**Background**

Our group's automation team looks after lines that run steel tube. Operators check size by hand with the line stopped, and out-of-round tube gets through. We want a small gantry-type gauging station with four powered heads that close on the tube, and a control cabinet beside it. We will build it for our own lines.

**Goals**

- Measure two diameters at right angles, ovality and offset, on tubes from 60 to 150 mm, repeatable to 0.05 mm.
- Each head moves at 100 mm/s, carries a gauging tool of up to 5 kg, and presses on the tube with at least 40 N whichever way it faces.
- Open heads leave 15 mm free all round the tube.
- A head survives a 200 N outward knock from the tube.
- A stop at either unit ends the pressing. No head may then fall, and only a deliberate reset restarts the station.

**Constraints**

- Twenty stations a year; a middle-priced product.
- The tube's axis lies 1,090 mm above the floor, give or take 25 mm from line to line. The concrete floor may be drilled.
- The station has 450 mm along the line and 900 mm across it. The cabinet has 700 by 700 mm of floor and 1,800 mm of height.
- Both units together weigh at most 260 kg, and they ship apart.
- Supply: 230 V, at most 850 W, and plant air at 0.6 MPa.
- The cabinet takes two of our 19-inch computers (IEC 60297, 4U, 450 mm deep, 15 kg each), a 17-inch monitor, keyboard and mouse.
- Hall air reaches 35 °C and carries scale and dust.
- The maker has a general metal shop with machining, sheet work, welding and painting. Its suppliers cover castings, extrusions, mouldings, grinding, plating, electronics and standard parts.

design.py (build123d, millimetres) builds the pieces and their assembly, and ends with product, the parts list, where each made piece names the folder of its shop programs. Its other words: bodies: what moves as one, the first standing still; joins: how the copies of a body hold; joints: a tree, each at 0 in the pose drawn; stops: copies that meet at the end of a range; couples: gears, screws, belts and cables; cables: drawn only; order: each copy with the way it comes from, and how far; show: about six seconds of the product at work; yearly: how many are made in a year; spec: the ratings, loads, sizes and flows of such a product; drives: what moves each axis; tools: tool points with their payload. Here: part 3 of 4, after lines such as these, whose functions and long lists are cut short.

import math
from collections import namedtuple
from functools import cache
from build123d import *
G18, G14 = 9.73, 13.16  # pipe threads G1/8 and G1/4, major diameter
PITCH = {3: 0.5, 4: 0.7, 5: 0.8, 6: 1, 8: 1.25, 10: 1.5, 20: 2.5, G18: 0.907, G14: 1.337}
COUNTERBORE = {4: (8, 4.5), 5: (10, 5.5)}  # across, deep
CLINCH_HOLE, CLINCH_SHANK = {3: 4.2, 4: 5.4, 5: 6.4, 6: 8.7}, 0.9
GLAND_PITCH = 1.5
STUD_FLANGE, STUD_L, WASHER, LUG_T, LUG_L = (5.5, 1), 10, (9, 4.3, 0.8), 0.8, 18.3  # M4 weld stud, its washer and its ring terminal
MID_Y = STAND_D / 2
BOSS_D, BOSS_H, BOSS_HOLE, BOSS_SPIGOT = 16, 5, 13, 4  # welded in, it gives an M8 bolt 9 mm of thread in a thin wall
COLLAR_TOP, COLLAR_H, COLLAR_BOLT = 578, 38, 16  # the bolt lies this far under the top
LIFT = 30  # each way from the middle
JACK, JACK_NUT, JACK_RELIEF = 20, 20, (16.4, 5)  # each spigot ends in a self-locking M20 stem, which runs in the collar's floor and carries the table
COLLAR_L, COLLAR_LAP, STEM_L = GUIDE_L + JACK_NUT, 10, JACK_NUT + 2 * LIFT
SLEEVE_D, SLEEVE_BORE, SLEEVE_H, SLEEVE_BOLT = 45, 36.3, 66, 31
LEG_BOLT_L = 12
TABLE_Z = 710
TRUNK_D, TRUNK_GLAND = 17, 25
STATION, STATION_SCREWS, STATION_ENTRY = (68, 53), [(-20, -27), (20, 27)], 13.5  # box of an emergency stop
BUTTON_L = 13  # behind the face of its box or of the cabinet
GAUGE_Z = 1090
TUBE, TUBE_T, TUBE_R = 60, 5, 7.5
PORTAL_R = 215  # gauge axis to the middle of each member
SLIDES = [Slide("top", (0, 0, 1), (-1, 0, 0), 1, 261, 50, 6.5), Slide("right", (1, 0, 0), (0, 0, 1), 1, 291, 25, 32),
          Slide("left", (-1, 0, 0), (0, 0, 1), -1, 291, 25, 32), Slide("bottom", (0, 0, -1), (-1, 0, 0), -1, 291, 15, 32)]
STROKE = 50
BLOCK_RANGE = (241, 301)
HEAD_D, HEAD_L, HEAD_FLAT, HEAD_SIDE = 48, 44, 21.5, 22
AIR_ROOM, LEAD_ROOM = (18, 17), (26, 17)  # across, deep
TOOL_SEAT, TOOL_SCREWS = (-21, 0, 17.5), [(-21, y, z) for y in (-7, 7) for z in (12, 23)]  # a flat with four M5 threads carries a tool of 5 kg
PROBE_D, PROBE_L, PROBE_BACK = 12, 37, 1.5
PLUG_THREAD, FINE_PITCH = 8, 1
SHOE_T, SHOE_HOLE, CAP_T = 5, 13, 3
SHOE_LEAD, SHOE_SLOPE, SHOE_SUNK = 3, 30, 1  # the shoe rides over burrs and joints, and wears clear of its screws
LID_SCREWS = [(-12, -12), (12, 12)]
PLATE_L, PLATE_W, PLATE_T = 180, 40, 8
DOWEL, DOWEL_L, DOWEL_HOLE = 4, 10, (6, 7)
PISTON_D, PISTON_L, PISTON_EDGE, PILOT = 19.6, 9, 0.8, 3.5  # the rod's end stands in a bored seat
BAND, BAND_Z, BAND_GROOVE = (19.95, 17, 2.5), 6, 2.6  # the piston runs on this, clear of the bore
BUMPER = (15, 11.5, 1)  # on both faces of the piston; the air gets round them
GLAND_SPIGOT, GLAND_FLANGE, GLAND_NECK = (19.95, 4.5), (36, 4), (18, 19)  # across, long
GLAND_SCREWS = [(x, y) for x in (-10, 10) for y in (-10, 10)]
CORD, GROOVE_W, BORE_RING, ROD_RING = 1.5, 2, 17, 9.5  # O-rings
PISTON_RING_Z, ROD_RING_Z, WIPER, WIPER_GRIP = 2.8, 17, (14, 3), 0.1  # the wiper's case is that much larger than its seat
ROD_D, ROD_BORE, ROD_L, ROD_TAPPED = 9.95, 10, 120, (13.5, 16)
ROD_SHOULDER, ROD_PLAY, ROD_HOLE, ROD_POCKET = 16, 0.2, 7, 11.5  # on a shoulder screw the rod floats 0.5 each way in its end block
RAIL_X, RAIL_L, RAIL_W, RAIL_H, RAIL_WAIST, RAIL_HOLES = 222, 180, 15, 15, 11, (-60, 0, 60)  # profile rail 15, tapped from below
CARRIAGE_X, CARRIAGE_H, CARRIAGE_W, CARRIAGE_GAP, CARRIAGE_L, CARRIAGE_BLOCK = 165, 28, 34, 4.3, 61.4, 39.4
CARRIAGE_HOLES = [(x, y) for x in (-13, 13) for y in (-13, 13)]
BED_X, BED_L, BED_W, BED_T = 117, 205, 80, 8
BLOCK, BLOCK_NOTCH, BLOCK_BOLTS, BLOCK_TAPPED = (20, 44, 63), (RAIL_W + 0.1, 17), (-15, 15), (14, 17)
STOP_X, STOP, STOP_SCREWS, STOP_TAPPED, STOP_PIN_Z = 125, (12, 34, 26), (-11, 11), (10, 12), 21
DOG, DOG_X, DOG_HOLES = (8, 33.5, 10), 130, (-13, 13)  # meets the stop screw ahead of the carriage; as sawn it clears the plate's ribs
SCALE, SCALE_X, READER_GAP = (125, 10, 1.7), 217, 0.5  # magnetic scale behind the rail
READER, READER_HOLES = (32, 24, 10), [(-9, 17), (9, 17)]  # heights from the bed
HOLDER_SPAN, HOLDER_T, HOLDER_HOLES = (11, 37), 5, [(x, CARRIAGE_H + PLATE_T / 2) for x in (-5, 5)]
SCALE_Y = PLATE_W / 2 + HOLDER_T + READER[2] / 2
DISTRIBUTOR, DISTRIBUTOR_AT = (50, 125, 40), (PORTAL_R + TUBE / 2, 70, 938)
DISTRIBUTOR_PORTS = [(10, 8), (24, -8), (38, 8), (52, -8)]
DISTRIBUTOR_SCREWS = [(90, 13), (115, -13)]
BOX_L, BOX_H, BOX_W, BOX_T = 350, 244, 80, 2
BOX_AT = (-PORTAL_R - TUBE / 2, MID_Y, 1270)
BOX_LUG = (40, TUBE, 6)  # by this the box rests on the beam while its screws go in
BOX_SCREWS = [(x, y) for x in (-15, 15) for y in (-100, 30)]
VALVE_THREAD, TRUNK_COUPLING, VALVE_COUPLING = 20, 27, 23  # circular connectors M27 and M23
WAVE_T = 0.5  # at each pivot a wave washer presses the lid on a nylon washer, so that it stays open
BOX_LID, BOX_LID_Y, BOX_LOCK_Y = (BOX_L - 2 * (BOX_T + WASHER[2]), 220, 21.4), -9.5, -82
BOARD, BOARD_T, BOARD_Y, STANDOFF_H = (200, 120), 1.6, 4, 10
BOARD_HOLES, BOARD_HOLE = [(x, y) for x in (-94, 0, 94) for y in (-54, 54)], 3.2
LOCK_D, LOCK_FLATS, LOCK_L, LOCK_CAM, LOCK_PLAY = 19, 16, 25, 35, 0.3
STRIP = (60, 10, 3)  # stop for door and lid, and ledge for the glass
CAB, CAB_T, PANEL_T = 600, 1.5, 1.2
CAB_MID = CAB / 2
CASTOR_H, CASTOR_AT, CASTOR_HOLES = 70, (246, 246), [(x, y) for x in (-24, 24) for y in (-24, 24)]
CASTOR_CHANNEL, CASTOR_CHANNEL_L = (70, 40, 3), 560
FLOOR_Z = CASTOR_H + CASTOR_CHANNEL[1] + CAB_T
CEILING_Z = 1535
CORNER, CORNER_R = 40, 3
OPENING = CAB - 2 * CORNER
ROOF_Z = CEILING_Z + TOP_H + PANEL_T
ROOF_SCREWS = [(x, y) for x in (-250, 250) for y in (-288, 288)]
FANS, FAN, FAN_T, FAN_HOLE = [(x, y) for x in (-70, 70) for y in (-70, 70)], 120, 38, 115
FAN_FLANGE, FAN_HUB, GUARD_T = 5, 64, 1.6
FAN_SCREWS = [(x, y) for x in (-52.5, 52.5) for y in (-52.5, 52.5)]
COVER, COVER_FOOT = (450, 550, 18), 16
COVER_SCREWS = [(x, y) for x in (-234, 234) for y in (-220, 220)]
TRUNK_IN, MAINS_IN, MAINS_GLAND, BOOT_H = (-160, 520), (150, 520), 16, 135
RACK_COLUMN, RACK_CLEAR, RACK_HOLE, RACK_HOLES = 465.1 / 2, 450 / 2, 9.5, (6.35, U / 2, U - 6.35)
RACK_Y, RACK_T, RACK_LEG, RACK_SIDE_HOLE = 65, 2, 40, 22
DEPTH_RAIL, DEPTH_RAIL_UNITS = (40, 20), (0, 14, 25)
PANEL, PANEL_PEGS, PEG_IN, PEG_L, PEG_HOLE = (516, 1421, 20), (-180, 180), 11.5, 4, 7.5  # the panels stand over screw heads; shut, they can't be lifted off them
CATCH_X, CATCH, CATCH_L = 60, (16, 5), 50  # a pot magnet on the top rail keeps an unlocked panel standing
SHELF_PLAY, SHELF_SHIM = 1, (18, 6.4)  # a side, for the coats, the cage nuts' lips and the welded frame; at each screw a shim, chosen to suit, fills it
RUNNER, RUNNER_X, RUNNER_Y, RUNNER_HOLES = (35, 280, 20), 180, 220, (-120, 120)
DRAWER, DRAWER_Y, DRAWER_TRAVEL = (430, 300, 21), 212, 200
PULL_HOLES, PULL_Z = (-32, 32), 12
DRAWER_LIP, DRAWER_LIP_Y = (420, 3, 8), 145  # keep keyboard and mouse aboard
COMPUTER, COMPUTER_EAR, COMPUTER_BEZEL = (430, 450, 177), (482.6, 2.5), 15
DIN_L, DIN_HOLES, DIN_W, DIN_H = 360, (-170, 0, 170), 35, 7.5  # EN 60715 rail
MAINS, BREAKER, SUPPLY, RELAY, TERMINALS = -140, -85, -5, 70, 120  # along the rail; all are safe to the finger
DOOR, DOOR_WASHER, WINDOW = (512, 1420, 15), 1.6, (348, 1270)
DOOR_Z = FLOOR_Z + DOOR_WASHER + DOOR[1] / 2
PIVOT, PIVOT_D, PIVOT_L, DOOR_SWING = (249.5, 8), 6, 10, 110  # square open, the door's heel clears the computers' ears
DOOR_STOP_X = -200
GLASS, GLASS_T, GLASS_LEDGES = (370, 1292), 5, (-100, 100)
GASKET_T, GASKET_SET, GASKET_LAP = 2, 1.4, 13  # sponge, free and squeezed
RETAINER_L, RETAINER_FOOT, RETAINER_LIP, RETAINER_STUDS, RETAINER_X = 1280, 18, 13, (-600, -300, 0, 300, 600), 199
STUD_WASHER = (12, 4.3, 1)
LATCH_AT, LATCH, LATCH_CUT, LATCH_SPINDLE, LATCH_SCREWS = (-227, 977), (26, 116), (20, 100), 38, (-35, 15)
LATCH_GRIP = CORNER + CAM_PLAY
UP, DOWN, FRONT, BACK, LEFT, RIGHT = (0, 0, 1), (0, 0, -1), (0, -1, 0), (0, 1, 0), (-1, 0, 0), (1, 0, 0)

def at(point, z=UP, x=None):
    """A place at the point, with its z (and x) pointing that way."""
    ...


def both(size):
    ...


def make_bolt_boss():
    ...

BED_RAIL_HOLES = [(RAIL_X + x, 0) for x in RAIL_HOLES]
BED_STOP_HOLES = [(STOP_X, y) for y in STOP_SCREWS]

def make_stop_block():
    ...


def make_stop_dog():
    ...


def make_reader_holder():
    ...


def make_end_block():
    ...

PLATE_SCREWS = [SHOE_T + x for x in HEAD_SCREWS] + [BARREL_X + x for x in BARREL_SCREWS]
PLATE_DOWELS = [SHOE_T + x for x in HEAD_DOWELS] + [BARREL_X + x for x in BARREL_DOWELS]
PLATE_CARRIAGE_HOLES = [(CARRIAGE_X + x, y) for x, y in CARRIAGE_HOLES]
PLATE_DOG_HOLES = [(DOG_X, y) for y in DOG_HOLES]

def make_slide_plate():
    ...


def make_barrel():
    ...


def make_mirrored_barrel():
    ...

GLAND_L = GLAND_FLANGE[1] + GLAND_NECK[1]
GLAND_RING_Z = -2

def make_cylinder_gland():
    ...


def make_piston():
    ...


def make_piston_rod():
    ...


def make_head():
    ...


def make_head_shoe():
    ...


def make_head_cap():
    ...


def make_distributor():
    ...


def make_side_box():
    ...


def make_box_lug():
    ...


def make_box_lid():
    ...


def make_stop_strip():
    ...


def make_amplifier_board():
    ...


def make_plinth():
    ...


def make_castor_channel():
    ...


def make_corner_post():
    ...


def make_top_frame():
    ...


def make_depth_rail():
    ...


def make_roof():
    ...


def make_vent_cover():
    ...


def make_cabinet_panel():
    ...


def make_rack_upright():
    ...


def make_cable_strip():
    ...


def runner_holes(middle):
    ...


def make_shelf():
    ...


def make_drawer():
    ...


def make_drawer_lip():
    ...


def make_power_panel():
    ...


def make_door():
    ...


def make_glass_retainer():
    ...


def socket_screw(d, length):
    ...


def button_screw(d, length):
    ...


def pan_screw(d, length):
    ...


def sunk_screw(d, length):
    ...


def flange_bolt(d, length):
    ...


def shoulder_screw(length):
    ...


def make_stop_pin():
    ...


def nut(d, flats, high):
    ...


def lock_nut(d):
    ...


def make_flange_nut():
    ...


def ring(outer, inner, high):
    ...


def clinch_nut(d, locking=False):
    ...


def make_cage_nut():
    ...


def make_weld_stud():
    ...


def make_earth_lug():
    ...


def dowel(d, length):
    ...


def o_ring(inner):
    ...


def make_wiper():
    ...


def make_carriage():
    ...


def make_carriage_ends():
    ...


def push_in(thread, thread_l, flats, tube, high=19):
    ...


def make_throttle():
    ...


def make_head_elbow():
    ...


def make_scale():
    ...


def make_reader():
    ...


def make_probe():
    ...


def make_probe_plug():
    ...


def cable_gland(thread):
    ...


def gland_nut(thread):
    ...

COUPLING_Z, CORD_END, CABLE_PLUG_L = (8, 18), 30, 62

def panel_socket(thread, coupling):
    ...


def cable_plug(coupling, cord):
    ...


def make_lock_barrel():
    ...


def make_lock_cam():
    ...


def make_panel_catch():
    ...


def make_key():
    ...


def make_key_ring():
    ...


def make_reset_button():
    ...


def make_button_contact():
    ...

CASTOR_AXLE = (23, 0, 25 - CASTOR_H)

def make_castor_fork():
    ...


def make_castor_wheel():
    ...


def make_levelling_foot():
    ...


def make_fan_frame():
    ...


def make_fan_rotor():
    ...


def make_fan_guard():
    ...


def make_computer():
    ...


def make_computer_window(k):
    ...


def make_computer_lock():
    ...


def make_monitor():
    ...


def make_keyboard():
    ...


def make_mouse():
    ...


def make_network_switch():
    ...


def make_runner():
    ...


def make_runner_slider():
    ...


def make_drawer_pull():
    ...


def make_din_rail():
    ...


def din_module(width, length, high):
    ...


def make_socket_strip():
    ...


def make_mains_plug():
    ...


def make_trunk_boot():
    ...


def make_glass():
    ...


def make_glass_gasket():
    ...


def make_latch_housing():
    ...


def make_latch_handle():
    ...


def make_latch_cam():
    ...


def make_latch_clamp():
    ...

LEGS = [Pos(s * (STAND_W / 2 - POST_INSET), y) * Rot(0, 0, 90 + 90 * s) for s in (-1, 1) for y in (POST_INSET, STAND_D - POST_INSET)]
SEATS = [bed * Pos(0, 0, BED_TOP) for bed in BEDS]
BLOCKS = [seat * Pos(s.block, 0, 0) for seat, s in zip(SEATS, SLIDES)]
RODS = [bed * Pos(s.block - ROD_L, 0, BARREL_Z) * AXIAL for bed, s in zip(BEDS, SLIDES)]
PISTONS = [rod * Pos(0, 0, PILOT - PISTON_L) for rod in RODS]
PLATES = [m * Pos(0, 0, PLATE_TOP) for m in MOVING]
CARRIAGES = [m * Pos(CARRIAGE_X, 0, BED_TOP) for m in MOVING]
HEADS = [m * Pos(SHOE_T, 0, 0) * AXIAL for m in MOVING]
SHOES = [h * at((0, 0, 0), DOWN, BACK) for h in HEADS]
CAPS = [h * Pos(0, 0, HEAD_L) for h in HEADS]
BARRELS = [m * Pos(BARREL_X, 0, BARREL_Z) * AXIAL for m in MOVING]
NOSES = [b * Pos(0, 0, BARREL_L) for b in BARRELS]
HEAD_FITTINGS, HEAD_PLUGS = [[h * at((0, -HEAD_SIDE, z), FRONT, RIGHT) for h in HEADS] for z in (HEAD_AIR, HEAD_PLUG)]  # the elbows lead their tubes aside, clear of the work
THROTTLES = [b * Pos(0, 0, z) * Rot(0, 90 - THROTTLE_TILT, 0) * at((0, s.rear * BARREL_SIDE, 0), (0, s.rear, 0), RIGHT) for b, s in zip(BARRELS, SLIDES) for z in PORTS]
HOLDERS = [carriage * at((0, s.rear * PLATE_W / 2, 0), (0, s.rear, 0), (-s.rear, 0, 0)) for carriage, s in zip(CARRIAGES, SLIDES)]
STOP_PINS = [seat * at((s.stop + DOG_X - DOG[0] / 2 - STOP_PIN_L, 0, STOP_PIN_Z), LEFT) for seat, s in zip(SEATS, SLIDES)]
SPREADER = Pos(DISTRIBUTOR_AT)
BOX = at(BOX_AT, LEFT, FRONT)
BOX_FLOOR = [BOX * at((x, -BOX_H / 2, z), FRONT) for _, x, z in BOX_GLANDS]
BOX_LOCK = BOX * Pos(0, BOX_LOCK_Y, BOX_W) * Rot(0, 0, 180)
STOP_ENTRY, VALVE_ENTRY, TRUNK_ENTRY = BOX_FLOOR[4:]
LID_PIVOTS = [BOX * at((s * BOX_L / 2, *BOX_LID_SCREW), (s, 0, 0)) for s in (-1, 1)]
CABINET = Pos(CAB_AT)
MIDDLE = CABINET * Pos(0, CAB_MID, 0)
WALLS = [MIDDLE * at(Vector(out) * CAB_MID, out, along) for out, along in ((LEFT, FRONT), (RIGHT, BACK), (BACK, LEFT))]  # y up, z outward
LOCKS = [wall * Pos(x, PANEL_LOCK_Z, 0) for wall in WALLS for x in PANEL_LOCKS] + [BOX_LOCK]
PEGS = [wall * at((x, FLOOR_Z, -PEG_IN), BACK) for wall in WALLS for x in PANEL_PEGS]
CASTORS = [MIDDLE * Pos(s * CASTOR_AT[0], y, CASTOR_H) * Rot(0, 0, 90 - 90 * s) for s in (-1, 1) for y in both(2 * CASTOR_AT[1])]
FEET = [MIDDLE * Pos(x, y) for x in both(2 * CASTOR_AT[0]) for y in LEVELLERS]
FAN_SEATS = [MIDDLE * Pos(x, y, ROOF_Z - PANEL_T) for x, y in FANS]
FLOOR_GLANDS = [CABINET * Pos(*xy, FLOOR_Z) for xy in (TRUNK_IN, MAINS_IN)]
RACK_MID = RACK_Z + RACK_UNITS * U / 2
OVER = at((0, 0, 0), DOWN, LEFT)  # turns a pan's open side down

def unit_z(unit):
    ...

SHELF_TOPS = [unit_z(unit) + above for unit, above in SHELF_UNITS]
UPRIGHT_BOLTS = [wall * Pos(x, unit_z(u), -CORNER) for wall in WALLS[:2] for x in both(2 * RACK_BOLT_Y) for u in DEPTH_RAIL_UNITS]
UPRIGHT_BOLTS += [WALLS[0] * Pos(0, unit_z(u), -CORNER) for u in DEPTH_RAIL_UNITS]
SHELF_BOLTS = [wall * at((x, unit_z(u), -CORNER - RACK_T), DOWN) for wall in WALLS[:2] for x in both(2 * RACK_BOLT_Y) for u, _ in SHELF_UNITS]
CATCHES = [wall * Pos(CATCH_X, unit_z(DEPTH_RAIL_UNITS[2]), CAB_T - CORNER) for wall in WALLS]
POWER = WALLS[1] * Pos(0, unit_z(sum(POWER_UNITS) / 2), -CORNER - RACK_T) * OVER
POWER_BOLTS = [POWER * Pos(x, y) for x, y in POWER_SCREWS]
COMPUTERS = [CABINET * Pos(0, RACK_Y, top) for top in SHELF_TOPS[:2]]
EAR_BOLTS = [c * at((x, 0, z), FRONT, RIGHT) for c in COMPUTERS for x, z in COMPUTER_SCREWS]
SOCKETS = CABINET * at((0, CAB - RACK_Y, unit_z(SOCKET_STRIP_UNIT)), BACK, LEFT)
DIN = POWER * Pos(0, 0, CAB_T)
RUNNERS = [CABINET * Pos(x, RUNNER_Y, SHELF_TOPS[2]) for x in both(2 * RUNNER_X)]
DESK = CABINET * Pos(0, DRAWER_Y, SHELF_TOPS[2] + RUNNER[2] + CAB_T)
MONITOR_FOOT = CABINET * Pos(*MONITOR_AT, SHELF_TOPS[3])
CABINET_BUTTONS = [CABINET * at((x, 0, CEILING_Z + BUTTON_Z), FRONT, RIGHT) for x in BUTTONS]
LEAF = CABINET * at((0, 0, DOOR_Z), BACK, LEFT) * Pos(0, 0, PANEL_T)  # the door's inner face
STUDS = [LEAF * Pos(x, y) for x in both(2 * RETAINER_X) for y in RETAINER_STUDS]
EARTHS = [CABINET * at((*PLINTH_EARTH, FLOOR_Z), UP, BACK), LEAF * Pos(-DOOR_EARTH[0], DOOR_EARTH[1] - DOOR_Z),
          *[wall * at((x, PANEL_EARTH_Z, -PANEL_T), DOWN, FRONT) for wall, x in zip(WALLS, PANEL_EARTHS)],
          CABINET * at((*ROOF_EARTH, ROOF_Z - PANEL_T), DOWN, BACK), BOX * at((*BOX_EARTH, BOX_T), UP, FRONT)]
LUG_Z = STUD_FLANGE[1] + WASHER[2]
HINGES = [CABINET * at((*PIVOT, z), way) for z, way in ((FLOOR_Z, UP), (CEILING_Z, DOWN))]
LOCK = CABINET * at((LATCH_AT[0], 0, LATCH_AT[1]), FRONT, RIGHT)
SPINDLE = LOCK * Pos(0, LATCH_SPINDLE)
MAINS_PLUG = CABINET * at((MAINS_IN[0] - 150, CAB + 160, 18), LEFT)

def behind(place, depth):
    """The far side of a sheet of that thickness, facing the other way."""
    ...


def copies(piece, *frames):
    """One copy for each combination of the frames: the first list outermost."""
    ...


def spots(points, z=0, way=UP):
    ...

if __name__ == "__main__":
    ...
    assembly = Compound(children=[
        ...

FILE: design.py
        *copies(socket_screw(5, 14), SEATS, spots(BED_RAIL_HOLES, -BED_T, DOWN)),  # Rail screw
        *copies(make_scale(), [seat * Pos(SCALE_X, s.rear * SCALE_Y) for seat, s in zip(SEATS, SLIDES)]),  # Scale
        *copies(make_stop_block(), SEATS, Pos(STOP_X, 0)),  # Stop block
        *copies(socket_screw(4, 16), SEATS, spots(BED_STOP_HOLES, -BED_T, DOWN)),  # Stop block screw
        *copies(make_stop_pin(), STOP_PINS),  # Stop screw
        *copies(nut(5, 8, 4.7), SEATS, at((STOP_X - STOP[0] / 2, 0, STOP_PIN_Z), LEFT)),  # Stop nut
        *copies(make_end_block(), BLOCKS),  # End block
        *copies(flange_bolt(6, 20), BLOCKS, spots([(BLOCK[0] / 2, y) for y in BLOCK_BOLTS], -BED_T, DOWN)),  # Block bolt
        *copies(make_piston_rod(), RODS),  # Piston rod
        *copies(shoulder_screw(ROD_SHOULDER), RODS, Pos(0, 0, ROD_L)),  # Rod screw
        *copies(make_piston(), PISTONS),  # Piston
        *copies(sunk_screw(5, 16), PISTONS, OVER),  # Piston screw
        *copies(ring(*BUMPER), PISTONS, [OVER, Pos(0, 0, PISTON_L)]),  # Piston bumper
        *copies(ring(*BAND), PISTONS, Pos(0, 0, BAND_Z - BAND[2] / 2)),  # Piston band
        *copies(o_ring(BORE_RING), PISTONS, Pos(0, 0, PISTON_RING_Z)),  # Piston seal
        *copies(make_carriage(), CARRIAGES),  # Carriage
        *copies(make_carriage_ends(), CARRIAGES),  # Carriage ends
        *copies(make_slide_plate(), PLATES),  # Slide plate
        *copies(socket_screw(4, 8), PLATES, spots(PLATE_CARRIAGE_HOLES, -COUNTERBORE[4][1])),  # Carriage screw
        *copies(make_stop_dog(), PLATES, Pos(DOG_X, 0, -PLATE_T)),  # Stop dog
        *copies(socket_screw(4, 12), PLATES, spots(PLATE_DOG_HOLES, -COUNTERBORE[4][1])),  # Dog screw
        *copies(make_reader_holder(), HOLDERS),  # Reader holder
        *copies(socket_screw(3, 10), HOLDERS, spots(HOLDER_HOLES, HOLDER_T)),  # Holder screw
        *copies(make_reader(), HOLDERS, Pos(0, 0, HOLDER_T)),  # Scale reader
        *copies(socket_screw(3, 16), HOLDERS, spots(READER_HOLES, HOLDER_T + READER[2])),  # Reader screw
        *copies(dowel(DOWEL, DOWEL_L), PLATES, spots([(x, 0) for x in PLATE_DOWELS], -DOWEL_L / 2)),  # Plate dowel
        *copies(socket_screw(4, 10), PLATES, spots([(x, 0) for x in PLATE_SCREWS[:2]], COUNTERBORE[4][1] - PLATE_T, DOWN)),  # Head screw
        *copies(socket_screw(4, 8), PLATES, spots([(x, 0) for x in PLATE_SCREWS[2:]], COUNTERBORE[4][1] - PLATE_T, DOWN)),  # Barrel screw
        *copies(make_barrel(), BARRELS[:2]),  # Barrel
        *copies(make_mirrored_barrel(), BARRELS[2:]),  # Mirrored barrel
        *copies(make_cylinder_gland(), NOSES),  # Cylinder gland
        *copies(o_ring(BORE_RING), NOSES, Pos(0, 0, GLAND_RING_Z)),  # Gland seal
        *copies(o_ring(ROD_RING), NOSES, Pos(0, 0, ROD_RING_Z)),  # Rod seal
        *copies(make_wiper(), NOSES, Pos(0, 0, GLAND_L - WIPER[1])),  # Rod wiper
        *copies(sunk_screw(3, 10), NOSES, spots(GLAND_SCREWS, GLAND_FLANGE[1])),  # Gland screw
        *copies(make_throttle(), THROTTLES),  # Throttle
        *copies(make_head(), HEADS),  # Head
        *copies(make_head_shoe(), SHOES),  # Head shoe
        *copies(sunk_screw(3, 10), SHOES, spots(LID_SCREWS, SHOE_T - SHOE_SUNK)),  # Shoe screw
        *copies(make_head_cap(), CAPS),  # Head cap
        *copies(sunk_screw(3, 8), CAPS, spots(LID_SCREWS, CAP_T)),  # Cap screw
        *copies(make_probe(), HEADS, Pos(0, 0, PROBE_BACK - SHOE_T)),  # Probe
        *copies(nut(PROBE_D, 17, 4), HEADS, Pos(0, 0, HEAD_L - LEAD_ROOM[1])),  # Probe nut
        *copies(make_probe_plug(), HEAD_PLUGS),  # Probe connector
        *copies(make_head_elbow(), HEAD_FITTINGS),  # Head fitting

        SPREADER * make_distributor(),  # Distributor-1
        *copies(socket_screw(5, 50), SPREADER, [at((DISTRIBUTOR[0] - COUNTERBORE[5][1], y, z), RIGHT) for y, z in DISTRIBUTOR_SCREWS]),  # Distributor screw
        *copies(push_in(G18, 6, 13, 6), SPREADER, [at((0, y, z), LEFT) for y, z in DISTRIBUTOR_PORTS]),  # Distributor fitting

        BOX * make_side_box(),  # Side box-1
        Pos(BOX_AT[0] + BOX_LUG[0] / 2, MID_Y, GAUGE_Z + PORTAL_R + TUBE / 2) * make_box_lug(),  # Box lug-1
        *copies(button_screw(5, 8), BOX, spots(BOX_SCREWS, BOX_T)),  # Box screw
        *copies(ring(CLINCH_HOLE[3], 3, STANDOFF_H), BOX, Pos(0, BOARD_Y), spots(BOARD_HOLES)),  # Standoff
        BOX * Pos(0, BOARD_Y, STANDOFF_H) * make_amplifier_board(),  # Amplifier board-1
        *copies(pan_screw(3, 6), BOX, Pos(0, BOARD_Y), spots(BOARD_HOLES, STANDOFF_H + BOARD_T)),  # Board screw
        BOX * Pos(0, BOX_LID_Y, BOX_W) * OVER * make_box_lid(),  # Box lid-1
        *copies(button_screw(4, 10), LID_PIVOTS, Pos(0, 0, WAVE_T)),  # Lid screw
        *copies(ring(*WASHER[:2], WAVE_T), LID_PIVOTS),  # Lid spring
        *copies(ring(*WASHER), [behind(place, BOX_T) for place in LID_PIVOTS]),  # Lid washer
        *copies(clinch_nut(4, locking=True), [behind(place, BOX_T + WASHER[2] + PANEL_T) for place in LID_PIVOTS]),  # Lid nut
        *copies(cable_gland(12), BOX_FLOOR[:5]),  # Lead gland
        *copies(gland_nut(12), [behind(place, BOX_T) for place in BOX_FLOOR[:5]]),  # Lead gland nut
        VALVE_ENTRY * panel_socket(VALVE_THREAD, VALVE_COUPLING),  # Valve socket-1
        behind(VALVE_ENTRY, BOX_T) * gland_nut(VALVE_THREAD),  # Valve socket nut-1
        VALVE_ENTRY * cable_plug(VALVE_COUPLING, 8),  # Valve plug-1
        TRUNK_ENTRY * panel_socket(TRUNK_GLAND, TRUNK_COUPLING),  # Trunk socket-1
        TRUNK_ENTRY * cable_plug(TRUNK_COUPLING, TRUNK_D),  # Trunk plug-1
        *copies(gland_nut(TRUNK_GLAND), [behind(TRUNK_ENTRY, BOX_T), behind(FLOOR_GLANDS[0], CAB_T)]),  # Trunk gland nut
        *copies(make_lock_barrel(), LOCKS),  # Lock barrel
        *copies(nut(LOCK_D, 22, 3), [behind(place, PANEL_T) for place in LOCKS]),  # Lock nut
        *copies(make_lock_cam(), LOCKS[:-1] + [BOX_LOCK * Rot(0, 0, 90)]),  # Lock cam
        BOX_LOCK * make_key(),  # Key-1
        BOX_LOCK * Pos(0, 12, 23.5) * make_key_ring(),  # Key ring-1
        BOX * Pos(0, BOX_T - BOX_H / 2, BOX_W - LOCK_L) * make_stop_strip(),  # Stop strip-1

        MIDDLE * Pos(0, 0, FLOOR_Z) * OVER * make_plinth(),  # Plinth-1
        *copies(make_castor_channel(), MIDDLE, [Pos(x, 0, CASTOR_H) * Rot(0, 0, 90) for x in both(2 * CASTOR_AT[0])]),  # Castor channel
        *copies(make_castor_fork(), CASTORS),  # Castor fork
        *copies(make_castor_wheel(), CASTORS, at(CASTOR_AXLE, BACK)),  # Castor wheel
        *copies(socket_screw(6, 10), CASTORS, spots(CASTOR_HOLES, -2, DOWN)),  # Castor screw
        *copies(clinch_nut(6), CASTORS, spots(CASTOR_HOLES, CASTOR_CHANNEL[2])),  # Castor nut
        *copies(make_bolt_boss(), FEET, at((0, 0, CASTOR_H), DOWN)),  # Foot boss
        *copies(make_levelling_foot(), FEET),  # Levelling foot
        *copies(nut(8, 13, 6.8), FEET, at((0, 0, CASTOR_H - BOSS_H), DOWN)),  # Foot nut
        *copies(make_corner_post(), MIDDLE, [Pos(x, y, FLOOR_Z) for x in both(CAB - CORNER) for y in both(CAB - CORNER)]),  # Corner post
        *copies(make_depth_rail(), [wall * Pos(0, unit_z(u), -CORNER) for wall, units in zip(WALLS, (DEPTH_RAIL_UNITS, DEPTH_RAIL_UNITS, DEPTH_RAIL_UNITS[2:])) for u in units]),  # Depth rail
        MIDDLE * Pos(0, 0, CEILING_Z) * make_top_frame(),  # Top frame-1
        *copies(make_stop_strip(), CABINET, [at((DOOR_STOP_X, DOOR[2] + STRIP[2], FLOOR_Z), FRONT, RIGHT), at((DOOR_STOP_X, DOOR[2], CEILING_Z), BACK, RIGHT)]),  # Door stop
        MIDDLE * Pos(0, 0, ROOF_Z) * OVER * make_roof(),  # Roof-1
        MIDDLE * Pos(0, 0, ROOF_Z + COVER[2]) * OVER * make_vent_cover(),  # Vent cover-1
        *copies(button_screw(4, 6), MIDDLE, spots(ROOF_SCREWS, ROOF_Z) + spots(COVER_SCREWS, ROOF_Z + PANEL_T)),  # Roof screw
        *copies(clinch_nut(4), MIDDLE, spots(ROOF_SCREWS, ROOF_Z - PANEL_T - CAB_T, DOWN) + spots(COVER_SCREWS, ROOF_Z - PANEL_T, DOWN)),  # Roof nut
        *copies(make_fan_frame(), FAN_SEATS),  # Fan frame
        *copies(make_fan_rotor(), FAN_SEATS),  # Fan rotor
        *copies(make_fan_guard(), FAN_SEATS, Pos(0, 0, -FAN_T)),  # Fan guard
        *copies(socket_screw(4, 45), FAN_SEATS, spots(FAN_SCREWS, -FAN_T - GUARD_T, DOWN)),  # Fan screw
        *copies(clinch_nut(4), FAN_SEATS, spots(FAN_SCREWS, PANEL_T)),  # Fan nut
        *copies(make_cabinet_panel(), WALLS, Pos(0, FLOOR_Z + PANEL[1] / 2) * OVER),  # Cabinet panel
        *copies(socket_screw(4, 8), PEGS),  # Panel screw
        *copies(make_flange_nut(), [behind(place, CAB_T) for place in PEGS]),  # Panel nut
        *copies(make_panel_catch(), CATCHES, Pos(0, 0, CORNER - CAB_T - PANEL_T)),  # Panel catch
        *copies(nut(4, 7, 3.2), CATCHES + [behind(place, CAB_T) for place in CATCHES]),  # Catch nut
        *copies(make_rack_upright(), MIDDLE, [at((s * OPENING / 2, -r * (CAB_MID - RACK_Y), RACK_MID), (0, r, 0), (s, 0, 0)) for r in (1, -1) for s in (-1, 1)]),  # Rack upright
        WALLS[0] * Pos(0, RACK_MID, -CORNER - RACK_T) * make_cable_strip(),  # Cable strip-1
        *copies(button_screw(6, 12), UPRIGHT_BOLTS, Pos(0, 0, CAB_T)),  # Upright screw
        *copies(make_shelf(), MIDDLE, [Pos(0, 0, top) * OVER for top in SHELF_TOPS]),  # Shelf
        *copies(ring(*SHELF_SHIM, SHELF_PLAY), SHELF_BOLTS),  # Shelf shim
        *copies(button_screw(6, 12), [place * Pos(0, 0, SHELF_PLAY) for place in SHELF_BOLTS] + POWER_BOLTS, Pos(0, 0, CAB_T)),  # Shelf screw
        *copies(button_screw(6, 12), [place * Pos(0, 0, COMPUTER_EAR[1]) for place in EAR_BOLTS] + [SOCKETS * Pos(x, 0, 2) for x in both(2 * RACK_COLUMN)]),  # Rack screw
        *copies(make_cage_nut(), [behind(place, RACK_T) for place in UPRIGHT_BOLTS + SHELF_BOLTS + POWER_BOLTS + EAR_BOLTS + [SOCKETS * Pos(x, 0) for x in both(2 * RACK_COLUMN)]]),  # Cage nut
        *copies(make_computer(), COMPUTERS),  # Computer
        *copies(make_computer_window(0), COMPUTERS),  # Wide window
        *copies(make_computer_window(1), COMPUTERS),  # Narrow window
        *copies(make_computer_lock(), COMPUTERS, at((50, -COMPUTER_BEZEL, 136), FRONT)),  # Flap lock
        COMPUTERS[1] * Pos(-198, 70, COMPUTER[2]) * make_network_switch(),  # Network switch-1
        MONITOR_FOOT * make_monitor(),  # Monitor-1
        CABINET_BUTTONS[1] * make_reset_button(),  # Reset button-1
        *copies(nut(22, 27, 4), [behind(place, CAB_T) for place in CABINET_BUTTONS]),  # Button nut
        behind(CABINET_BUTTONS[0], BUTTON_L) * make_button_contact(),  # Stop contact-1
        behind(CABINET_BUTTONS[1], BUTTON_L) * make_button_contact(),  # Reset contact-1
        *copies(make_runner(), RUNNERS),  # Runner
        *copies(make_runner_slider(), RUNNERS),  # Runner slider
        *copies(button_screw(4, 8), RUNNERS, spots([(0, y) for y in RUNNER_HOLES], -CAB_T, DOWN)),  # Runner screw
        DESK * OVER * make_drawer(),  # Drawer-1
        *copies(make_drawer_lip(), DESK, [Pos(0, y) for y in both(2 * DRAWER_LIP_Y)]),  # Drawer lip

        *copies(button_screw(4, 8), DESK, spots(runner_holes(DRAWER_Y)) + [at((x, CAB_T - DRAWER[1] / 2, -PULL_Z), BACK) for x in PULL_HOLES]),  # Drawer screw
        DESK * at((0, -DRAWER[1] / 2, -PULL_Z), FRONT, RIGHT) * make_drawer_pull(),  # Drawer pull-1
        DESK * Pos(-60, -30) * make_keyboard(),  # Keyboard-1
        DESK * Pos(140, -40) * make_mouse(),  # Mouse-1
        POWER * make_power_panel(),  # Power panel-1
        DIN * make_din_rail(),  # DIN rail-1
        *copies(button_screw(4, 6), DIN, spots([(x, 0) for x in DIN_HOLES], 1)),  # DIN screw
        *copies(clinch_nut(4), DIN, spots([(x, 0) for x in DIN_HOLES], -CAB_T, DOWN)),  # DIN nut
        DIN * Pos(MAINS, 0) * din_module(50, 50, 47),  # Mains terminals-1
        DIN * Pos(BREAKER, 0) * din_module(36, 85, 72),  # Breaker-1
        DIN * Pos(SUPPLY, 0) * din_module(105, 90, 58),  # Power supply-1
        DIN * Pos(RELAY, 0) * din_module(22.5, 99, 78),  # Safety relay-1
        DIN * Pos(TERMINALS, 0) * din_module(62, 50, 47),  # Terminal block-1
        SOCKETS * make_socket_strip(),  # Socket strip-1
        MAINS_PLUG * make_mains_plug(),  # Mains plug-1
        FLOOR_GLANDS[0] * cable_gland(TRUNK_GLAND),  # Trunk gland-1
        FLOOR_GLANDS[0] * make_trunk_boot(),  # Trunk boot-1
        FLOOR_GLANDS[1] * cable_gland(MAINS_GLAND),  # Cord gland-1
        behind(FLOOR_GLANDS[1], CAB_T) * gland_nut(MAINS_GLAND),  # Cord gland nut-1
        *copies(make_weld_stud(), EARTHS),  # Earth stud
        *copies(ring(*WASHER), EARTHS, Pos(0, 0, STUD_FLANGE[1])),  # Earth washer
        *copies(make_earth_lug(), EARTHS, Pos(0, 0, LUG_Z)),  # Earth lug
        *copies(lock_nut(4), EARTHS, Pos(0, 0, LUG_Z + LUG_T)),  # Earth nut

        LEAF * Pos(0, 0, -PANEL_T) * make_door(),  # Door-1
        *copies(make_stop_strip(), LEAF, [at((x, -GLASS[1] / 2 - GASKET_T, 0), FRONT, RIGHT) for x in GLASS_LEDGES]),  # Glass ledge
        LEAF * Pos(0, 0, GASKET_SET - GASKET_T) * make_glass(),  # Glass-1
        LEAF * Pos(0, 0, GASKET_SET - GASKET_T) * make_glass_gasket(),  # Glass gasket-1
        *copies(make_glass_retainer(), LEAF, [Rot(0, 0, 180), Rot(0, 0, 0)], Pos(RETAINER_X, 0)),  # Glass retainer
        *copies(make_weld_stud(), STUDS),  # Weld stud
        *copies(ring(*STUD_WASHER), STUDS, Pos(0, 0, PANEL_T)),  # Stud washer
        *copies(make_flange_nut(), STUDS, Pos(0, 0, PANEL_T + STUD_WASHER[2])),  # Stud nut
        *copies(shoulder_screw(PIVOT_L), HINGES, Pos(0, 0, CLINCH_SHANK - CAB_T)),  # Hinge screw
        *copies(clinch_nut(5), [behind(place, CAB_T) for place in HINGES]),  # Hinge nut
        *copies(lock_nut(5), [behind(place, CAB_T + 2) for place in HINGES]),  # Hinge lock nut
        HINGES[0] * ring(12, 6.4, DOOR_WASHER),  # Hinge washer-1
        LOCK * make_latch_housing(),  # Latch housing-1
        LOCK * make_latch_clamp(),  # Latch clamp-1
        *copies(pan_screw(4, 8), LOCK, spots([(0, y) for y in LATCH_SCREWS], -14, DOWN)),  # Latch screw
        SPINDLE * make_latch_handle(),  # Latch handle-1
        SPINDLE * make_latch_cam(),  # Latch cam-1
    ])

# ---------------------------------------------------------------- the product
BEIGE, TEAL, GREY = "#c2bea9 paint", "#3a8394 paint", "#cdcec6 paint"
STEEL, SHEET, ALUMINIUM, BRASS = "mild steel S235", "steel DC01", "aluminium 6061-T6", "brass C360"
MADE = [(STEEL, BEIGE, "Long channel, Short channel, Foot plate, Post socket, Post, Post collar, Table sleeve, Long angle, Short angle, Table plate, Portal foot, "
                       "Left upright, Right upright, Portal beam, Portal bar, Bed, Bed foot, Gusset, Stop strip, Bolt boss, Stop bracket, Box lug"),
        (SHEET, BEIGE, "Hood side, Hood end, Side box, Box lid"), ("steel C45", "chrome", "Spigot"), ("steel C45", "zinc steel", "Stop dog"),
        (ALUMINIUM, "aluminium", "Stop block, End block, Slide plate, Piston, Distributor, Reader holder"),
        (BRASS, "brass", "Barrel, Mirrored barrel, Cylinder gland, Head, Head cap"),
        ("stainless steel 303", "stainless steel", "Piston rod"), ("acetal (POM)", "#e6dcc3 plastic", "Head shoe"), ("FR4", "green", "Amplifier board"),
        (SHEET, TEAL, "Plinth, Top frame, Roof, Vent cover, Depth rail"), (STEEL, TEAL, "Corner post, Castor channel"),
        (SHEET, GREY, "Cabinet panel, Shelf, Drawer, Door, Glass retainer"), (STEEL, GREY, "Drawer lip"), (SHEET, "#5a6064 paint", "Rack upright, Cable strip"),
        ("galvanised steel DX51D", "zinc steel", "Power panel")]
SAME_SHAPE = [("Foot boss", "Bolt boss", TEAL), ("Door stop", "Stop strip", TEAL), ("Glass ledge", "Stop strip", GREY)]
# The screws of slides, cylinders and heads go in with medium threadlocker.
STANDARD = {"ISO4017 M8x12": "Socket bolt, Sleeve bolt", "ISO4762 M10x16": "Jack screw", "ISO4762 M8x20": "Portal screw", "ISO4762 M6x12": "Table screw", "ISO4762 M6x10": "Castor screw",
            "ISO4762 M5x12": "Air unit screw, Bracket screw", "ISO4762 M5x14": "Rail screw", "ISO4762 M5x25": "Entry screw", "ISO4762 M5x50": "Distributor screw", "ISO4017 M5x50": "Stop screw",
            "ISO4762 M4x8": "Carriage screw, Barrel screw, Panel screw", "ISO4762 M4x10": "Head screw", "ISO4762 M4x12": "Dog screw", "ISO4762 M4x16": "Stop block screw", "ISO4762 M4x45": "Fan screw",
            "ISO4762 M3x10": "Holder screw", "ISO4762 M3x16": "Reader screw", "ISO10642 M5x16": "Piston screw", "ISO10642 M3x10": "Gland screw, Shoe screw", "ISO10642 M3x8": "Cap screw",
            "ISO7380 M4x6": "Corner screw, Roof screw, DIN screw", "ISO7380 M4x8": "Runner screw, Drawer screw, Station screw", "ISO7380 M4x10": "Lid screw", "ISO7380 M5x8": "Box screw", "ISO7380 M5x10": "Hood screw",
            "ISO7380 M6x12": "Upright screw, Shelf screw, Rack screw", "ISO7045 M3x6": "Board screw", "ISO7045 M4x8": "Latch screw",
            "ISO4032 M4": "Catch nut", "ISO4032 M5": "Stop nut", "ISO4032 M8": "Foot nut", "ISO10511 M4": "Earth nut", "ISO7040 M5": "Hinge lock nut",
            "ISO7089 M4": "Earth washer", "DIN137 M4": "Lid spring", "NYLON M4": "Lid washer", "NYLON M6": "Hinge washer",
            "CLINCH M4": "Corner nut, Roof nut, Fan nut, DIN nut", "CLINCH M5": "Hinge nut", "CLINCH M6": "Castor nut", "STANDOFF M3x10": "Standoff",
            "ISO2338 6x20": "Portal dowel", "ISO2338 6x12": "Bed dowel", "ISO2338 4x10": "Plate dowel", "ORING 17x1.5": "Piston seal, Gland seal", "ORING 9.5x1.5": "Rod seal"}


def thread(male, d, start, end, pitch=None, points=((0, 0),)):
    return [{"male": male, "d": d, "pitch": pitch or PITCH[d], "from": [x, y, start], "to": [x, y, end]} for x, y in points]


def unit(name, material, finish, grams, threads=None):
    return {"bought": name, "material": material, "finish": finish, "grams": grams, **({"threads": threads} if threads else {})}


RAIL_NAME, CASTOR_NAME = "profile rail and carriage size 15, tapped from below, 180 long, 11.4 kN", "swivel castor, plate 60 x 60, 50 x 20 nylon wheel, 50 kg"
FAN_NAME, COMPUTER_NAME = "mains axial fan 120 x 120 x 38, 230 V 20 W, 160 m3/h", "industrial computer 4U, 230 V 300 W, with acquisition, counter and isolated input and output cards"
RUNNER_NAME = "ball-bearing keyboard slide, flat mount, with hold-in detent, 280 long, 15 kg"
GLASS_NAME, LATCH_NAME = "toughened glass pane 370 x 1292 x 5 with EPDM sponge edge gasket", "cabinet handle lock, quarter turn, plate 26 x 116"
BOUGHT = {
    "Bed bolt": unit("hex flange bolt M5 x 16, class 8.8, zinc plated, DIN 6921", "steel", "zinc steel", 5, thread(True, 5, -1.6, -16)),
    "Block bolt": unit("hex flange bolt M6 x 20, class 8.8, zinc plated, DIN 6921", "steel", "zinc steel", 9, thread(True, 6, -2, -20)),
    "Collar bolt": unit("hexagon head screw M8 x 12 with brass tip", "steel", "zinc steel", 10, thread(True, 8, 0, -LEG_BOLT_L)),
    "Jack washer": unit("large washer ISO7093 M10, 30 x 2.5", "steel", "zinc steel", 12),
    "Shelf shim": unit("shim washer 6.4 x 18 x 1, from a set of 0.5 to 2", "steel", "zinc steel", 1.7),
    "Stud washer": unit("large washer ISO7093 M4, 12 x 1", "steel", "zinc steel", 0.8),
    "Lid nut": unit("self-clinching lock nut M4 with nylon insert", "steel", "zinc steel", 1.2, thread(False, 4, -CLINCH_SHANK, 4)),
    "Rod screw": unit("shoulder screw 6 x 16, M5, ISO 7379, 12.9", "steel", "blackened steel", 7, thread(True, 5, 0, -9.5)),
    "Hinge screw": unit("shoulder screw 6 x 10, M5, ISO 7379, 12.9", "steel", "blackened steel", 6, thread(True, 5, 0, -9.5)),
    "Cage nut": unit("cage nut M6 for 9.5 mm square holes", "steel", "zinc steel", 4, thread(False, 6, 0, 5)),
    **{name: unit("weld stud M4 x 10, ISO 13918 PT, steel 4.8, copper plated", STEEL, "copper plated steel", 1, thread(True, 4, 2, STUD_L)) for name in ("Weld stud", "Earth stud")},
    "Earth lug": unit("insulated ring terminal M4 for 2.5 mm2", "copper, tinned", "tin", 0.8),
    "Panel nut": unit("serrated flange nut M4, class 8, zinc plated", "steel", "zinc steel", 1.5, thread(False, 4, 0, 4.6)),
    "Stud nut": unit("all-metal flange lock nut M4, class 8, zinc plated", "steel", "zinc steel", 1.5, thread(False, 4, 0, 4.6)),
    "Rail": unit(RAIL_NAME, "bearing steel", "ground steel", 260, thread(False, 5, 0, 8, points=[(x, 0) for x in RAIL_HOLES])),
    "Carriage": unit(RAIL_NAME, "bearing steel", "ground steel", 164, thread(False, 4, CARRIAGE_H, CARRIAGE_H - 5, points=CARRIAGE_HOLES)),
    "Carriage ends": unit(RAIL_NAME, "acetal (POM)", "black plastic", 16),
    "Piston bumper": unit("bumper washer 15 x 11.5 x 1, polyurethane 90 Shore A", "TPU", "black plastic", 0.1),
    "Piston band": unit("split piston guide ring 20 x 17 x 2.5, filled PTFE", "PTFE", "dark grey plastic", 0.5) | {"flexible": True},
    "Rod wiper": unit("rod wiper 10 x 14 x 3, NBR lip in a steel case", "steel", "black rubber", 1),
    "Scale": unit("magnetic scale tape 10 x 125, 2 mm poles, self-adhesive, with steel cover strip", "stainless steel 430", "stainless steel", 8),
    "Scale reader": unit("linear magnetic encoder head, 5 um, gap 0.1 to 1 mm, tracks A and B, 24 V 25 mA, IP67, lead with M8 plug", "zinc", "grey plastic", 30),
    "Throttle": unit("meter-out flow control elbow M5, 4 mm tube, 10 bar", "brass", "nickel", 8, thread(True, 5, 0, -3.5)),
    "Probe": unit("gauging probe M12 x 1, 12 V 15 mA, 0 to 5 V out", "stainless steel 303", "stainless steel", 18, thread(True, PROBE_D, 5, PROBE_L, FINE_PITCH)),
    "Probe nut": unit("sensor lock nut M12 x 1, 17 across flats", "brass", "nickel", 4, thread(False, PROBE_D, 0, 4, FINE_PITCH)),
    "Probe connector": unit("keyed connector M8, 3 pins, panel socket with its cable plug, 60 V 3 A", "brass", "black plastic", 9, thread(True, PLUG_THREAD, 0, -8, FINE_PITCH)),
    "Head fitting": unit("push-in elbow M5, 6 mm tube, swivelling, 10 bar", "brass", "nickel", 7, thread(True, 5, 0, -4)),
    "Distributor fitting": unit("push-in pneumatic fitting G1/8, 6 mm tube, straight, 10 bar", "brass", "nickel", 14, thread(True, G18, 0, -6)),
    "Feed fitting": unit("push-in pneumatic fitting G1/4, 8 mm tube, straight, 10 bar", "brass", "nickel", 22, thread(True, G14, 0, -6)),
    "Air inlet": unit("quick coupling G1/4 for compressed air, 10 bar", "brass", "nickel", 55, thread(True, G14, 0, -5.5)),
    "Air service unit": unit("air service unit G1/4: lockable shut-off, filter-regulator 0.5 MPa, soft-start and dump valve 24 V 2 W, pressure switch", "aluminium", "grey plastic", 900),
    "Valve terminal": unit("valve terminal IP65: four spring-return 5/2 valves, one of them with a pilot check plate, one throttled 3/2 valve, four M8 sensor sockets, coils 24 V 1 W", "aluminium", "aluminium", 1100),
    "Cable bush": unit("nylon snap bushing for a 25 mm hole, 5 mm wall", "PA6", "grey plastic", 2),
    **{name: unit(f"cable gland M{d} x 1.5, nylon, IP68", "PA6", "black plastic", grams, thread(True, d, 0, -8, GLAND_PITCH)) for name, d, grams in (("Lead gland", 12, 4), ("Station gland", 12, 4), ("Cord gland", 16, 7), ("Trunk gland", 25, 18))},
    **{name: unit(f"gland locknut M{d} x 1.5, nylon", "PA6", "black plastic", grams, thread(False, d, 0, 4, GLAND_PITCH)) for name, d, grams in (("Lead gland nut", 12, 0.5), ("Cord gland nut", 16, 1), ("Valve socket nut", VALVE_THREAD, 1.5), ("Trunk gland nut", 25, 2))},
    "Stop button": unit("emergency stop button 22 mm, 40 mm head, twist release", "PA6", "red plastic", 28, thread(True, 22, 0, 3 - BUTTON_L, 1.5)),
    "Reset button": unit("industrial push button 22 mm, momentary, flush", "PA6", "blue plastic", 18, thread(True, 22, 0, 3 - BUTTON_L, 1.5)),
    "Stop station": unit(f"control box {STATION[0]} x {STATION[0]} x {STATION[1]}, IP65, rear fixing M4, with contact blocks 2 NC, 24 V 3 A", "ABS", "yellow plastic", 140,
                         thread(False, 22, STATION[1], STATION[1] - 15, 1.5) + thread(False, 4, 0, 9, points=STATION_SCREWS)
                         + [{"male": False, "d": 12, "pitch": GLAND_PITCH, "from": [0, STATION[0] / 2, STATION_ENTRY], "to": [0, STATION[0] / 2 - 10, STATION_ENTRY]}]),
    "Button nut": unit("panel nut M22 x 1.5 for a 22 mm button", "PA6", "black plastic", 3, thread(False, 22, 0, 4, 1.5)),
    "Stop contact": unit("contact block 2 NC for a 22 mm button, 24 V 3 A", "PA6", "black plastic", 25),
    "Reset contact": unit("contact block 1 NO for a 22 mm button, 24 V 3 A", "PA6", "black plastic", 25),
    "Trunk socket": unit("circular panel socket M27, 28 pins, keyed, fixing thread M25, 100 V 5 A", "brass", "nickel", 55, thread(True, TRUNK_GLAND, 0, -8, GLAND_PITCH) + thread(True, TRUNK_COUPLING, *COUPLING_Z, FINE_PITCH)),
    "Trunk plug": unit("circular cable plug M27, 28 ways, keyed, clamp for 11 to 17 mm cable, 100 V 5 A", "brass", "dark grey plastic", 110, thread(False, TRUNK_COUPLING, *COUPLING_Z, FINE_PITCH)),
    "Valve socket": unit("circular panel socket M23, 19 ways, keyed, fixing thread M20, 100 V 5 A", "brass", "nickel", 40, thread(True, VALVE_THREAD, 0, -8, GLAND_PITCH) + thread(True, VALVE_COUPLING, *COUPLING_Z, FINE_PITCH)),
    "Valve plug": unit("circular cable plug M23, 19 pins, keyed, clamp for 7 to 12 mm cable, 100 V 5 A", "brass", "dark grey plastic", 80, thread(False, VALVE_COUPLING, *COUPLING_Z, FINE_PITCH)),
    "Trunk entry": unit("split cable entry 72 x 46 with grommet and strain relief for a 17 mm cable", "PA6", "black plastic", 45),
    "Panel catch": unit("pot magnet 16 x 5 on an M4 stud, 50 long, 40 N", "steel", "nickel", 12, thread(True, 4, -CATCH[1], -CATCH_L)),
    "Lock barrel": unit("cam lock 19 x 25, keyed alike", "zinc", "chrome", 42, thread(True, LOCK_D, 0, -LOCK_L, 1) + thread(False, 5, -LOCK_L, 8 - LOCK_L)),
    "Lock nut": unit("cam lock nut M19 x 1", "steel", "zinc steel", 3, thread(False, LOCK_D, 0, 3, 1)),
    "Lock cam": unit("cam 35 with its screw, for a cam lock", "steel", "zinc steel", 12, thread(True, 5, -LOCK_L, 6 - LOCK_L)),
    "Key": unit("key for a cam lock", "brass", "nickel", 7),
    "Key ring": unit("split key ring 26 mm", "spring steel", "blackened steel", 2),
    "Castor fork": unit(CASTOR_NAME, "steel", "blackened steel", 200),
    "Castor wheel": unit(CASTOR_NAME, "PA6", "black plastic", 40),
    "Levelling foot": unit("levelling foot M8 x 60, base 40, rubber pad, 200 kg", "steel", "black plastic", 44, thread(True, 8, 24, 84)),
    "Fan guard": unit("wire finger guard for a 120 mm fan", "steel", "chrome", 30),
    "Fan frame": unit(FAN_NAME, "aluminium", "black paint", 340),
    "Fan rotor": unit(FAN_NAME, "PA6", "dark grey plastic", 210),
    "Computer": unit(COMPUTER_NAME, "steel", "#b4b39c paint", 14900),
    "Wide window": unit(COMPUTER_NAME, "acrylic", "#2c2a30 plastic", 20),
    "Narrow window": unit(COMPUTER_NAME, "acrylic", "#2c2a30 plastic", 11),
    "Flap lock": unit(COMPUTER_NAME, "zinc", "chrome", 9),
    "Network switch": unit("network switch, 3 ports, 24 V 3 W", "steel", "#4d5238 paint", 160),
    "Monitor": unit("LCD monitor 17 inch, 230 V 35 W", "ABS", "#262422 plastic", 3600),
    "Keyboard": unit("compact USB keyboard", "ABS", "black plastic", 420),
    "Mouse": unit("USB mouse", "ABS", "black plastic", 90),
    "Runner": unit(RUNNER_NAME, "steel", "zinc steel", 190, thread(False, 4, 0, 8, points=[(0, y) for y in RUNNER_HOLES])),
    "Runner slider": unit(RUNNER_NAME, "steel", "zinc steel", 120, thread(False, 4, RUNNER[2], RUNNER[2] - 8, points=[(0, y) for y in RUNNER_HOLES])),
    "Drawer pull": unit("bow handle, 64 mm centres", "zinc", "chrome", 38, thread(False, 4, 0, 9, points=[(x, 0) for x in PULL_HOLES])),
    "Power supply": unit("power supply 24 V 150 W, 6.25 A, class II, IP20, 105 x 90 x 55, DIN clip", "PC", "grey plastic", 310),
    "Mains terminals": unit("terminal block, four ways and five earth ways, 500 V 24 A, IP20, DIN clip", "PA6", "grey plastic", 100),
    "DIN rail": unit("DIN rail 35 x 7.5, 360 long", "steel", "zinc steel", 117),
    "Breaker": unit("residual-current breaker with overload trip, 2 poles, 230 V 10 A 30 mA, DIN clip", "PA6", "white plastic", 220),
    "Safety relay": unit("safety relay, two channels, monitored manual reset, signal contact, 24 V 2 W, contacts 6 A, DIN clip", "PA6", "yellow plastic", 190),
    "Terminal block": unit("terminal block, 12 ways with earth and a 2 A fuse, 500 V 24 A, IP20, DIN clip", "PA6", "grey plastic", 110),
    "Socket strip": unit("rack socket strip, six earthed outlets with line filter, 230 V 10 A", "aluminium", "black paint", 700),
    "Mains plug": unit("earthed mains plug 230 V 16 A, moulded on its cord", "PVC", "black plastic", 55),
    "Trunk boot": unit("breakout shroud for an M25 gland, two outlets", "PVC", "dark grey plastic", 45),
    "Glass": unit(GLASS_NAME, "glass", "clear", 5980),
    "Glass gasket": unit(GLASS_NAME, "foam", "black rubber", 70),
    "Latch housing": unit(LATCH_NAME, "zinc", "#dcdcd8 paint", 130, thread(False, 4, -12, -3, points=[(0, y) for y in LATCH_SCREWS])),
    "Latch handle": unit(LATCH_NAME, "zinc", "#e8e8e6 paint", 70, thread(False, 5, -LATCH_GRIP, 9 - LATCH_GRIP)),
    "Latch cam": unit("cam 45 with its screw, for a handle lock", "steel", "zinc steel", 24, thread(True, 5, -LATCH_GRIP, 7 - LATCH_GRIP)),
    "Latch clamp": unit("rear clamp for a handle lock", "steel", "zinc steel", 40),
}
PIECES = {name: {"folder": name.lower().replace(" ", "_"), "material": material, "finish": finish} for material, finish, names in MADE for name in names.split(", ")}
PIECES |= {name: PIECES[like] | {"finish": finish} for name, like, finish in SAME_SHAPE}
PIECES |= {name: {"bought": size} for size, names in STANDARD.items() for name in names.split(", ")} | BOUGHT
PIECES["Lid screw"]["finish"] = PIECES["Corner screw"]["finish"] = BEIGE  # painted heads
PIECES["Head"]["threads"] = thread(False, PROBE_D, AIR_ROOM[1], HEAD_L - LEAD_ROOM[1], FINE_PITCH)
PIECES["Spigot"]["threads"], PIECES["Post collar"]["threads"] = thread(True, JACK, 0, STEM_L - JACK_RELIEF[1]), thread(False, JACK, 0, JACK_NUT)
PIECES["Stop block"]["threads"] = [{"male": False, "d": 5, "pitch": PITCH[5], "from": [-STOP[0] / 2, 0, STOP_PIN_Z], "to": [STOP[0] / 2, 0, STOP_PIN_Z]}]


def named(name, first, last=None):
    return [f"{name}-{k}" for k in range(first, (last or first) + 1)]


def ones(names):
    return [f"{name}-1" for name in names.split(", ")]


def share(k, **counts):
    """The copies that belong to slide or leg k."""
    return [copy for name, n in counts.items() for copy in named(name.replace("_", " "), k * n + 1, k * n + n)]


def barrel(k):
    return named("Barrel" if k < 2 else "Mirrored barrel", k % 2 + 1)


def earth(k):
    return share(k, Earth_stud=1, Earth_washer=1, Earth_lug=1, Earth_nut=1)


def point(frame, *xyz):
    return tuple((frame * Pos(*xyz)).position)


def scaled(way, factor):
    return tuple(factor * v for v in way)


FOUR = range(4)
BODIES = {"floor": [], "table": [
    *[c for k in FOUR for c in share(k, Table_sleeve=1, Sleeve_bolt=1, Hood_screw=2, Corner_screw=2, Corner_nut=2, Air_unit_screw=1, Portal_screw=2, Bed=1, Bed_foot=1, Gusset=1, Bed_bolt=4, Bed_dowel=2, Rail=1,
                                     Rail_screw=3, Scale=1, Stop_block=1, Stop_block_screw=2, Stop_screw=1, Stop_nut=1, Distributor_fitting=1, Box_screw=1)],
    *[c for k in (0, 1) for c in share(k, Long_angle=1, Short_angle=1, Hood_side=1, Hood_end=1, Table_screw=3, Feed_fitting=1, Entry_screw=1, Bracket_screw=1, Station_screw=1, Portal_foot=1, Portal_dowel=1,
                                       Distributor_screw=1, Standoff=3, Board_screw=3, Lid_screw=1, Lid_spring=1, Lid_washer=1, Lid_nut=1)],
    *ones("Table plate, Air inlet, Air service unit, Valve terminal, Trunk entry, Stop bracket, Stop station, Stop button, Station gland, Left upright, Right upright, Portal beam, Portal bar, Distributor, "
          "Side box, Box lug, Amplifier board, Box lid, Valve socket, Valve socket nut, Valve plug, Trunk socket, Trunk gland nut, Trunk plug, Key, Key ring, Stop strip"),
    *share(0, Cable_bush=5, Lead_gland=5, Lead_gland_nut=5), *share(6, Lock_barrel=1, Lock_nut=1, Lock_cam=1), *named("Bolt boss", 9, 12), *earth(6)],
    "door": [*ones("Door, Glass, Glass gasket, Latch housing, Latch clamp"), *share(0, Glass_ledge=2, Glass_retainer=2, Weld_stud=10, Stud_washer=10, Stud_nut=10, Latch_screw=2), *earth(1)],
    "latch": ones("Latch handle, Latch cam"),
    "drawer": [*ones("Drawer, Drawer pull, Keyboard, Mouse"), *share(0, Runner_slider=2, Drawer_screw=6, Drawer_lip=2)]}
JOINTS = [{"name": "table height", "type": "slide", "on": "floor", "moves": "table", "at": point(LEGS[0], 0, 0, COLLAR_TOP - COLLAR_BOLT), "axis": UP, "range": [-LIFT, LIFT]},
          {"name": "door", "type": "hinge", "on": "floor", "moves": "door", "at": point(CABINET, *PIVOT, DOOR_Z), "axis": UP, "range": [0, DOOR_SWING], "after": {"latch": 90}, "holds_by": "hand"},
          {"name": "latch", "type": "hinge", "on": "door", "moves": "latch", "at": point(SPINDLE, 0, 0, 0), "axis": FRONT, "range": [0, 90], "holds_by": ["Latch handle-1", "Latch housing-1"]},
          {"name": "drawer", "type": "slide", "on": "floor", "moves": "drawer", "at": point(RUNNERS[0], 0, 0, RUNNER[2]), "axis": FRONT, "range": [0, DRAWER_TRAVEL], "after": {"latch": 90, "door": 90}}]
JACK_RISE = PITCH[JACK] / 360
COUPLES = [{"follows": "table height", "drive": "jack 1", "ratio": JACK_RISE, "between": ["Post collar-1", "Spigot-1"]}]
for k, leg in enumerate(LEGS):
    jack = f"jack {k + 1}"
    BODIES[jack] = share(k, Spigot=1, Jack_washer=1, Jack_screw=1)
    JOINTS += [{"name": jack, "type": "hinge", "on": "table", "moves": jack, "at": point(leg, 0, 0, TABLE_Z - SLEEVE_H / 2), "axis": UP, "range": [-LIFT / JACK_RISE, LIFT / JACK_RISE], "holds_by": share(k, Collar_bolt=1, Spigot=1)}]
    COUPLES += [{"follows": jack, "drive": "table height", "ratio": 1 / JACK_RISE, "between": share(k, Spigot=1, Post_collar=1)}] * bool(k)
STOPS = [{"joint": "table height", "at": end, "between": [copy, "Post collar-1"]} for end, copy in ((-LIFT, "Spigot-1"), (LIFT, "Jack washer-1"))]
STOPS += [{"joint": "door", "at": 0, "between": ["Door-1", "Door stop-1"]}, {"joint": "door", "at": DOOR_SWING, "between": ["Door-1", "Corner post-3"]}]
DRIVES, TOOLS = [], []
PULL, PUSH = 115, 155  # N at 0.5 MPa: a cylinder has no peak, it opens with the first and closes with the second
for k, s in enumerate(SLIDES):
    head, setting, inward = f"{s.name} head", f"{s.name} block", scaled(s.out, -1)
    BODIES[setting] = share(k, End_block=1, Block_bolt=2, Piston_rod=1, Rod_screw=1, Piston=1, Piston_screw=1, Piston_bumper=2, Piston_band=1, Piston_seal=1)
    BODIES[head] = barrel(k) + share(k, Carriage=1, Carriage_ends=1, Slide_plate=1, Carriage_screw=4, Plate_dowel=3, Head_screw=2, Barrel_screw=2, Cylinder_gland=1, Gland_seal=1, Rod_seal=1, Rod_wiper=1, Gland_screw=4,
                                     Stop_dog=1, Dog_screw=2, Reader_holder=1, Holder_screw=2, Scale_reader=1, Reader_screw=2,
                                     Throttle=2, Head=1, Head_shoe=1, Shoe_screw=2, Head_cap=1, Cap_screw=2, Probe=1, Probe_nut=1, Probe_connector=1, Head_fitting=1)
    reach = [s.block - BLOCK_RANGE[1], s.block - BLOCK_RANGE[0]]
    JOINTS += [{"name": setting, "type": "slide", "on": "table", "moves": setting, "at": point(BLOCKS[k], BLOCK[0] / 2, 0, 0), "axis": inward, "range": reach,
                "after": {"top head": -STROKE, head: -s.extended}, "holds_by": share(k, Block_bolt=2)[:1] + share(k, Bed=1)},
               {"name": head, "type": "slide", "on": setting, "moves": head, "at": point(NOSES[k], 0, 0, 0), "axis": inward, "range": [-s.extended, STROKE - s.extended]}]
    STOPS += [{"joint": setting, "at": end, "between": share(k, Block_bolt=2)[:1] + share(k, Bed=1)} for end in reach]
    STOPS += [{"joint": head, "at": end - s.extended, "between": [bumper, *other]} for end, bumper, other in zip((0, STROKE), share(k, Piston_bumper=2), (barrel(k), share(k, Cylinder_gland=1)))]
    DRIVES += [{"joint": head, "by": share(k, Piston=1) + barrel(k), "rated": PULL, "peak": PUSH, "speed": 100,
                "brake": s.name == "top"}]  # no friction brake: a pilot check valve shuts in the air that lifts the top head
    TOOLS += [{"on": f"Head-{k + 1}", "at": point(HEADS[k], *TOOL_SEAT), "payload_kg": 5}]

# MIG fillets on the stand, TIG on the bosses and the cabinet's sheet, capacitor discharge for the studs. The sleeves are tacked with the legs plugged together.
WELDS = [(f"{long}-{a}", f"{short}-{b}") for long, short in (("Long channel", "Short channel"), ("Long angle", "Short angle")) for a in (1, 2) for b in (1, 2)]
for k in FOUR:
    n, long, short = k + 1, k % 2 + 1, k // 2 + 1
    WELDS += [(f"Foot plate-{n}", f"Long channel-{long}"), (f"Post socket-{n}", f"Long channel-{long}"), (f"Post socket-{n}", f"Short channel-{short}"), (f"Post collar-{n}", f"Post-{n}"),
              (f"Table sleeve-{n}", f"Long angle-{long}"), (f"Table sleeve-{n}", f"Short angle-{short}"), (f"Bed foot-{n}", f"Bed-{n}"), (f"Gusset-{n}", f"Bed-{n}"), (f"Gusset-{n}", f"Bed foot-{n}"),
              (f"Corner post-{n}", "Plinth-1"), (f"Corner post-{n}", "Top frame-1"), *[(boss, f"Post socket-{n}") for boss in share(k, Bolt_boss=2)],
              (f"Bolt boss-{8 + n}", f"Table sleeve-{n}"), (f"Foot boss-{n}", f"Castor channel-{short}")]
WELDS += [(upright, other) for n, upright in enumerate(ones("Left upright, Right upright"), 1) for other in ("Portal beam-1", "Portal bar-1", f"Portal foot-{n}")]
WELDS += [(f"Depth rail-{n}", f"Corner post-{post}") for n, posts in enumerate([(1, 2)] * 3 + [(3, 4)] * 3 + [(2, 4)], 1) for post in posts]
WELDS += [(copy, "Plinth-1") for copy in [*named("Castor channel", 1, 2), "Door stop-1"]] + [(copy, "Door-1") for copy in share(0, Weld_stud=10, Glass_ledge=2)]
WELDS += [(copy, "Drawer-1") for copy in named("Drawer lip", 1, 2)]
WELDS += [("Stop strip-1", "Side box-1"), ("Box lug-1", "Side box-1"), ("Door stop-2", "Top frame-1"), *zip(named("Earth stud", 1, 7), [*ones("Plinth, Door"), *named("Cabinet panel", 1, 3), *ones("Roof, Side box")])]
JOINS = [[a, b, "weld"] for a, b in WELDS]
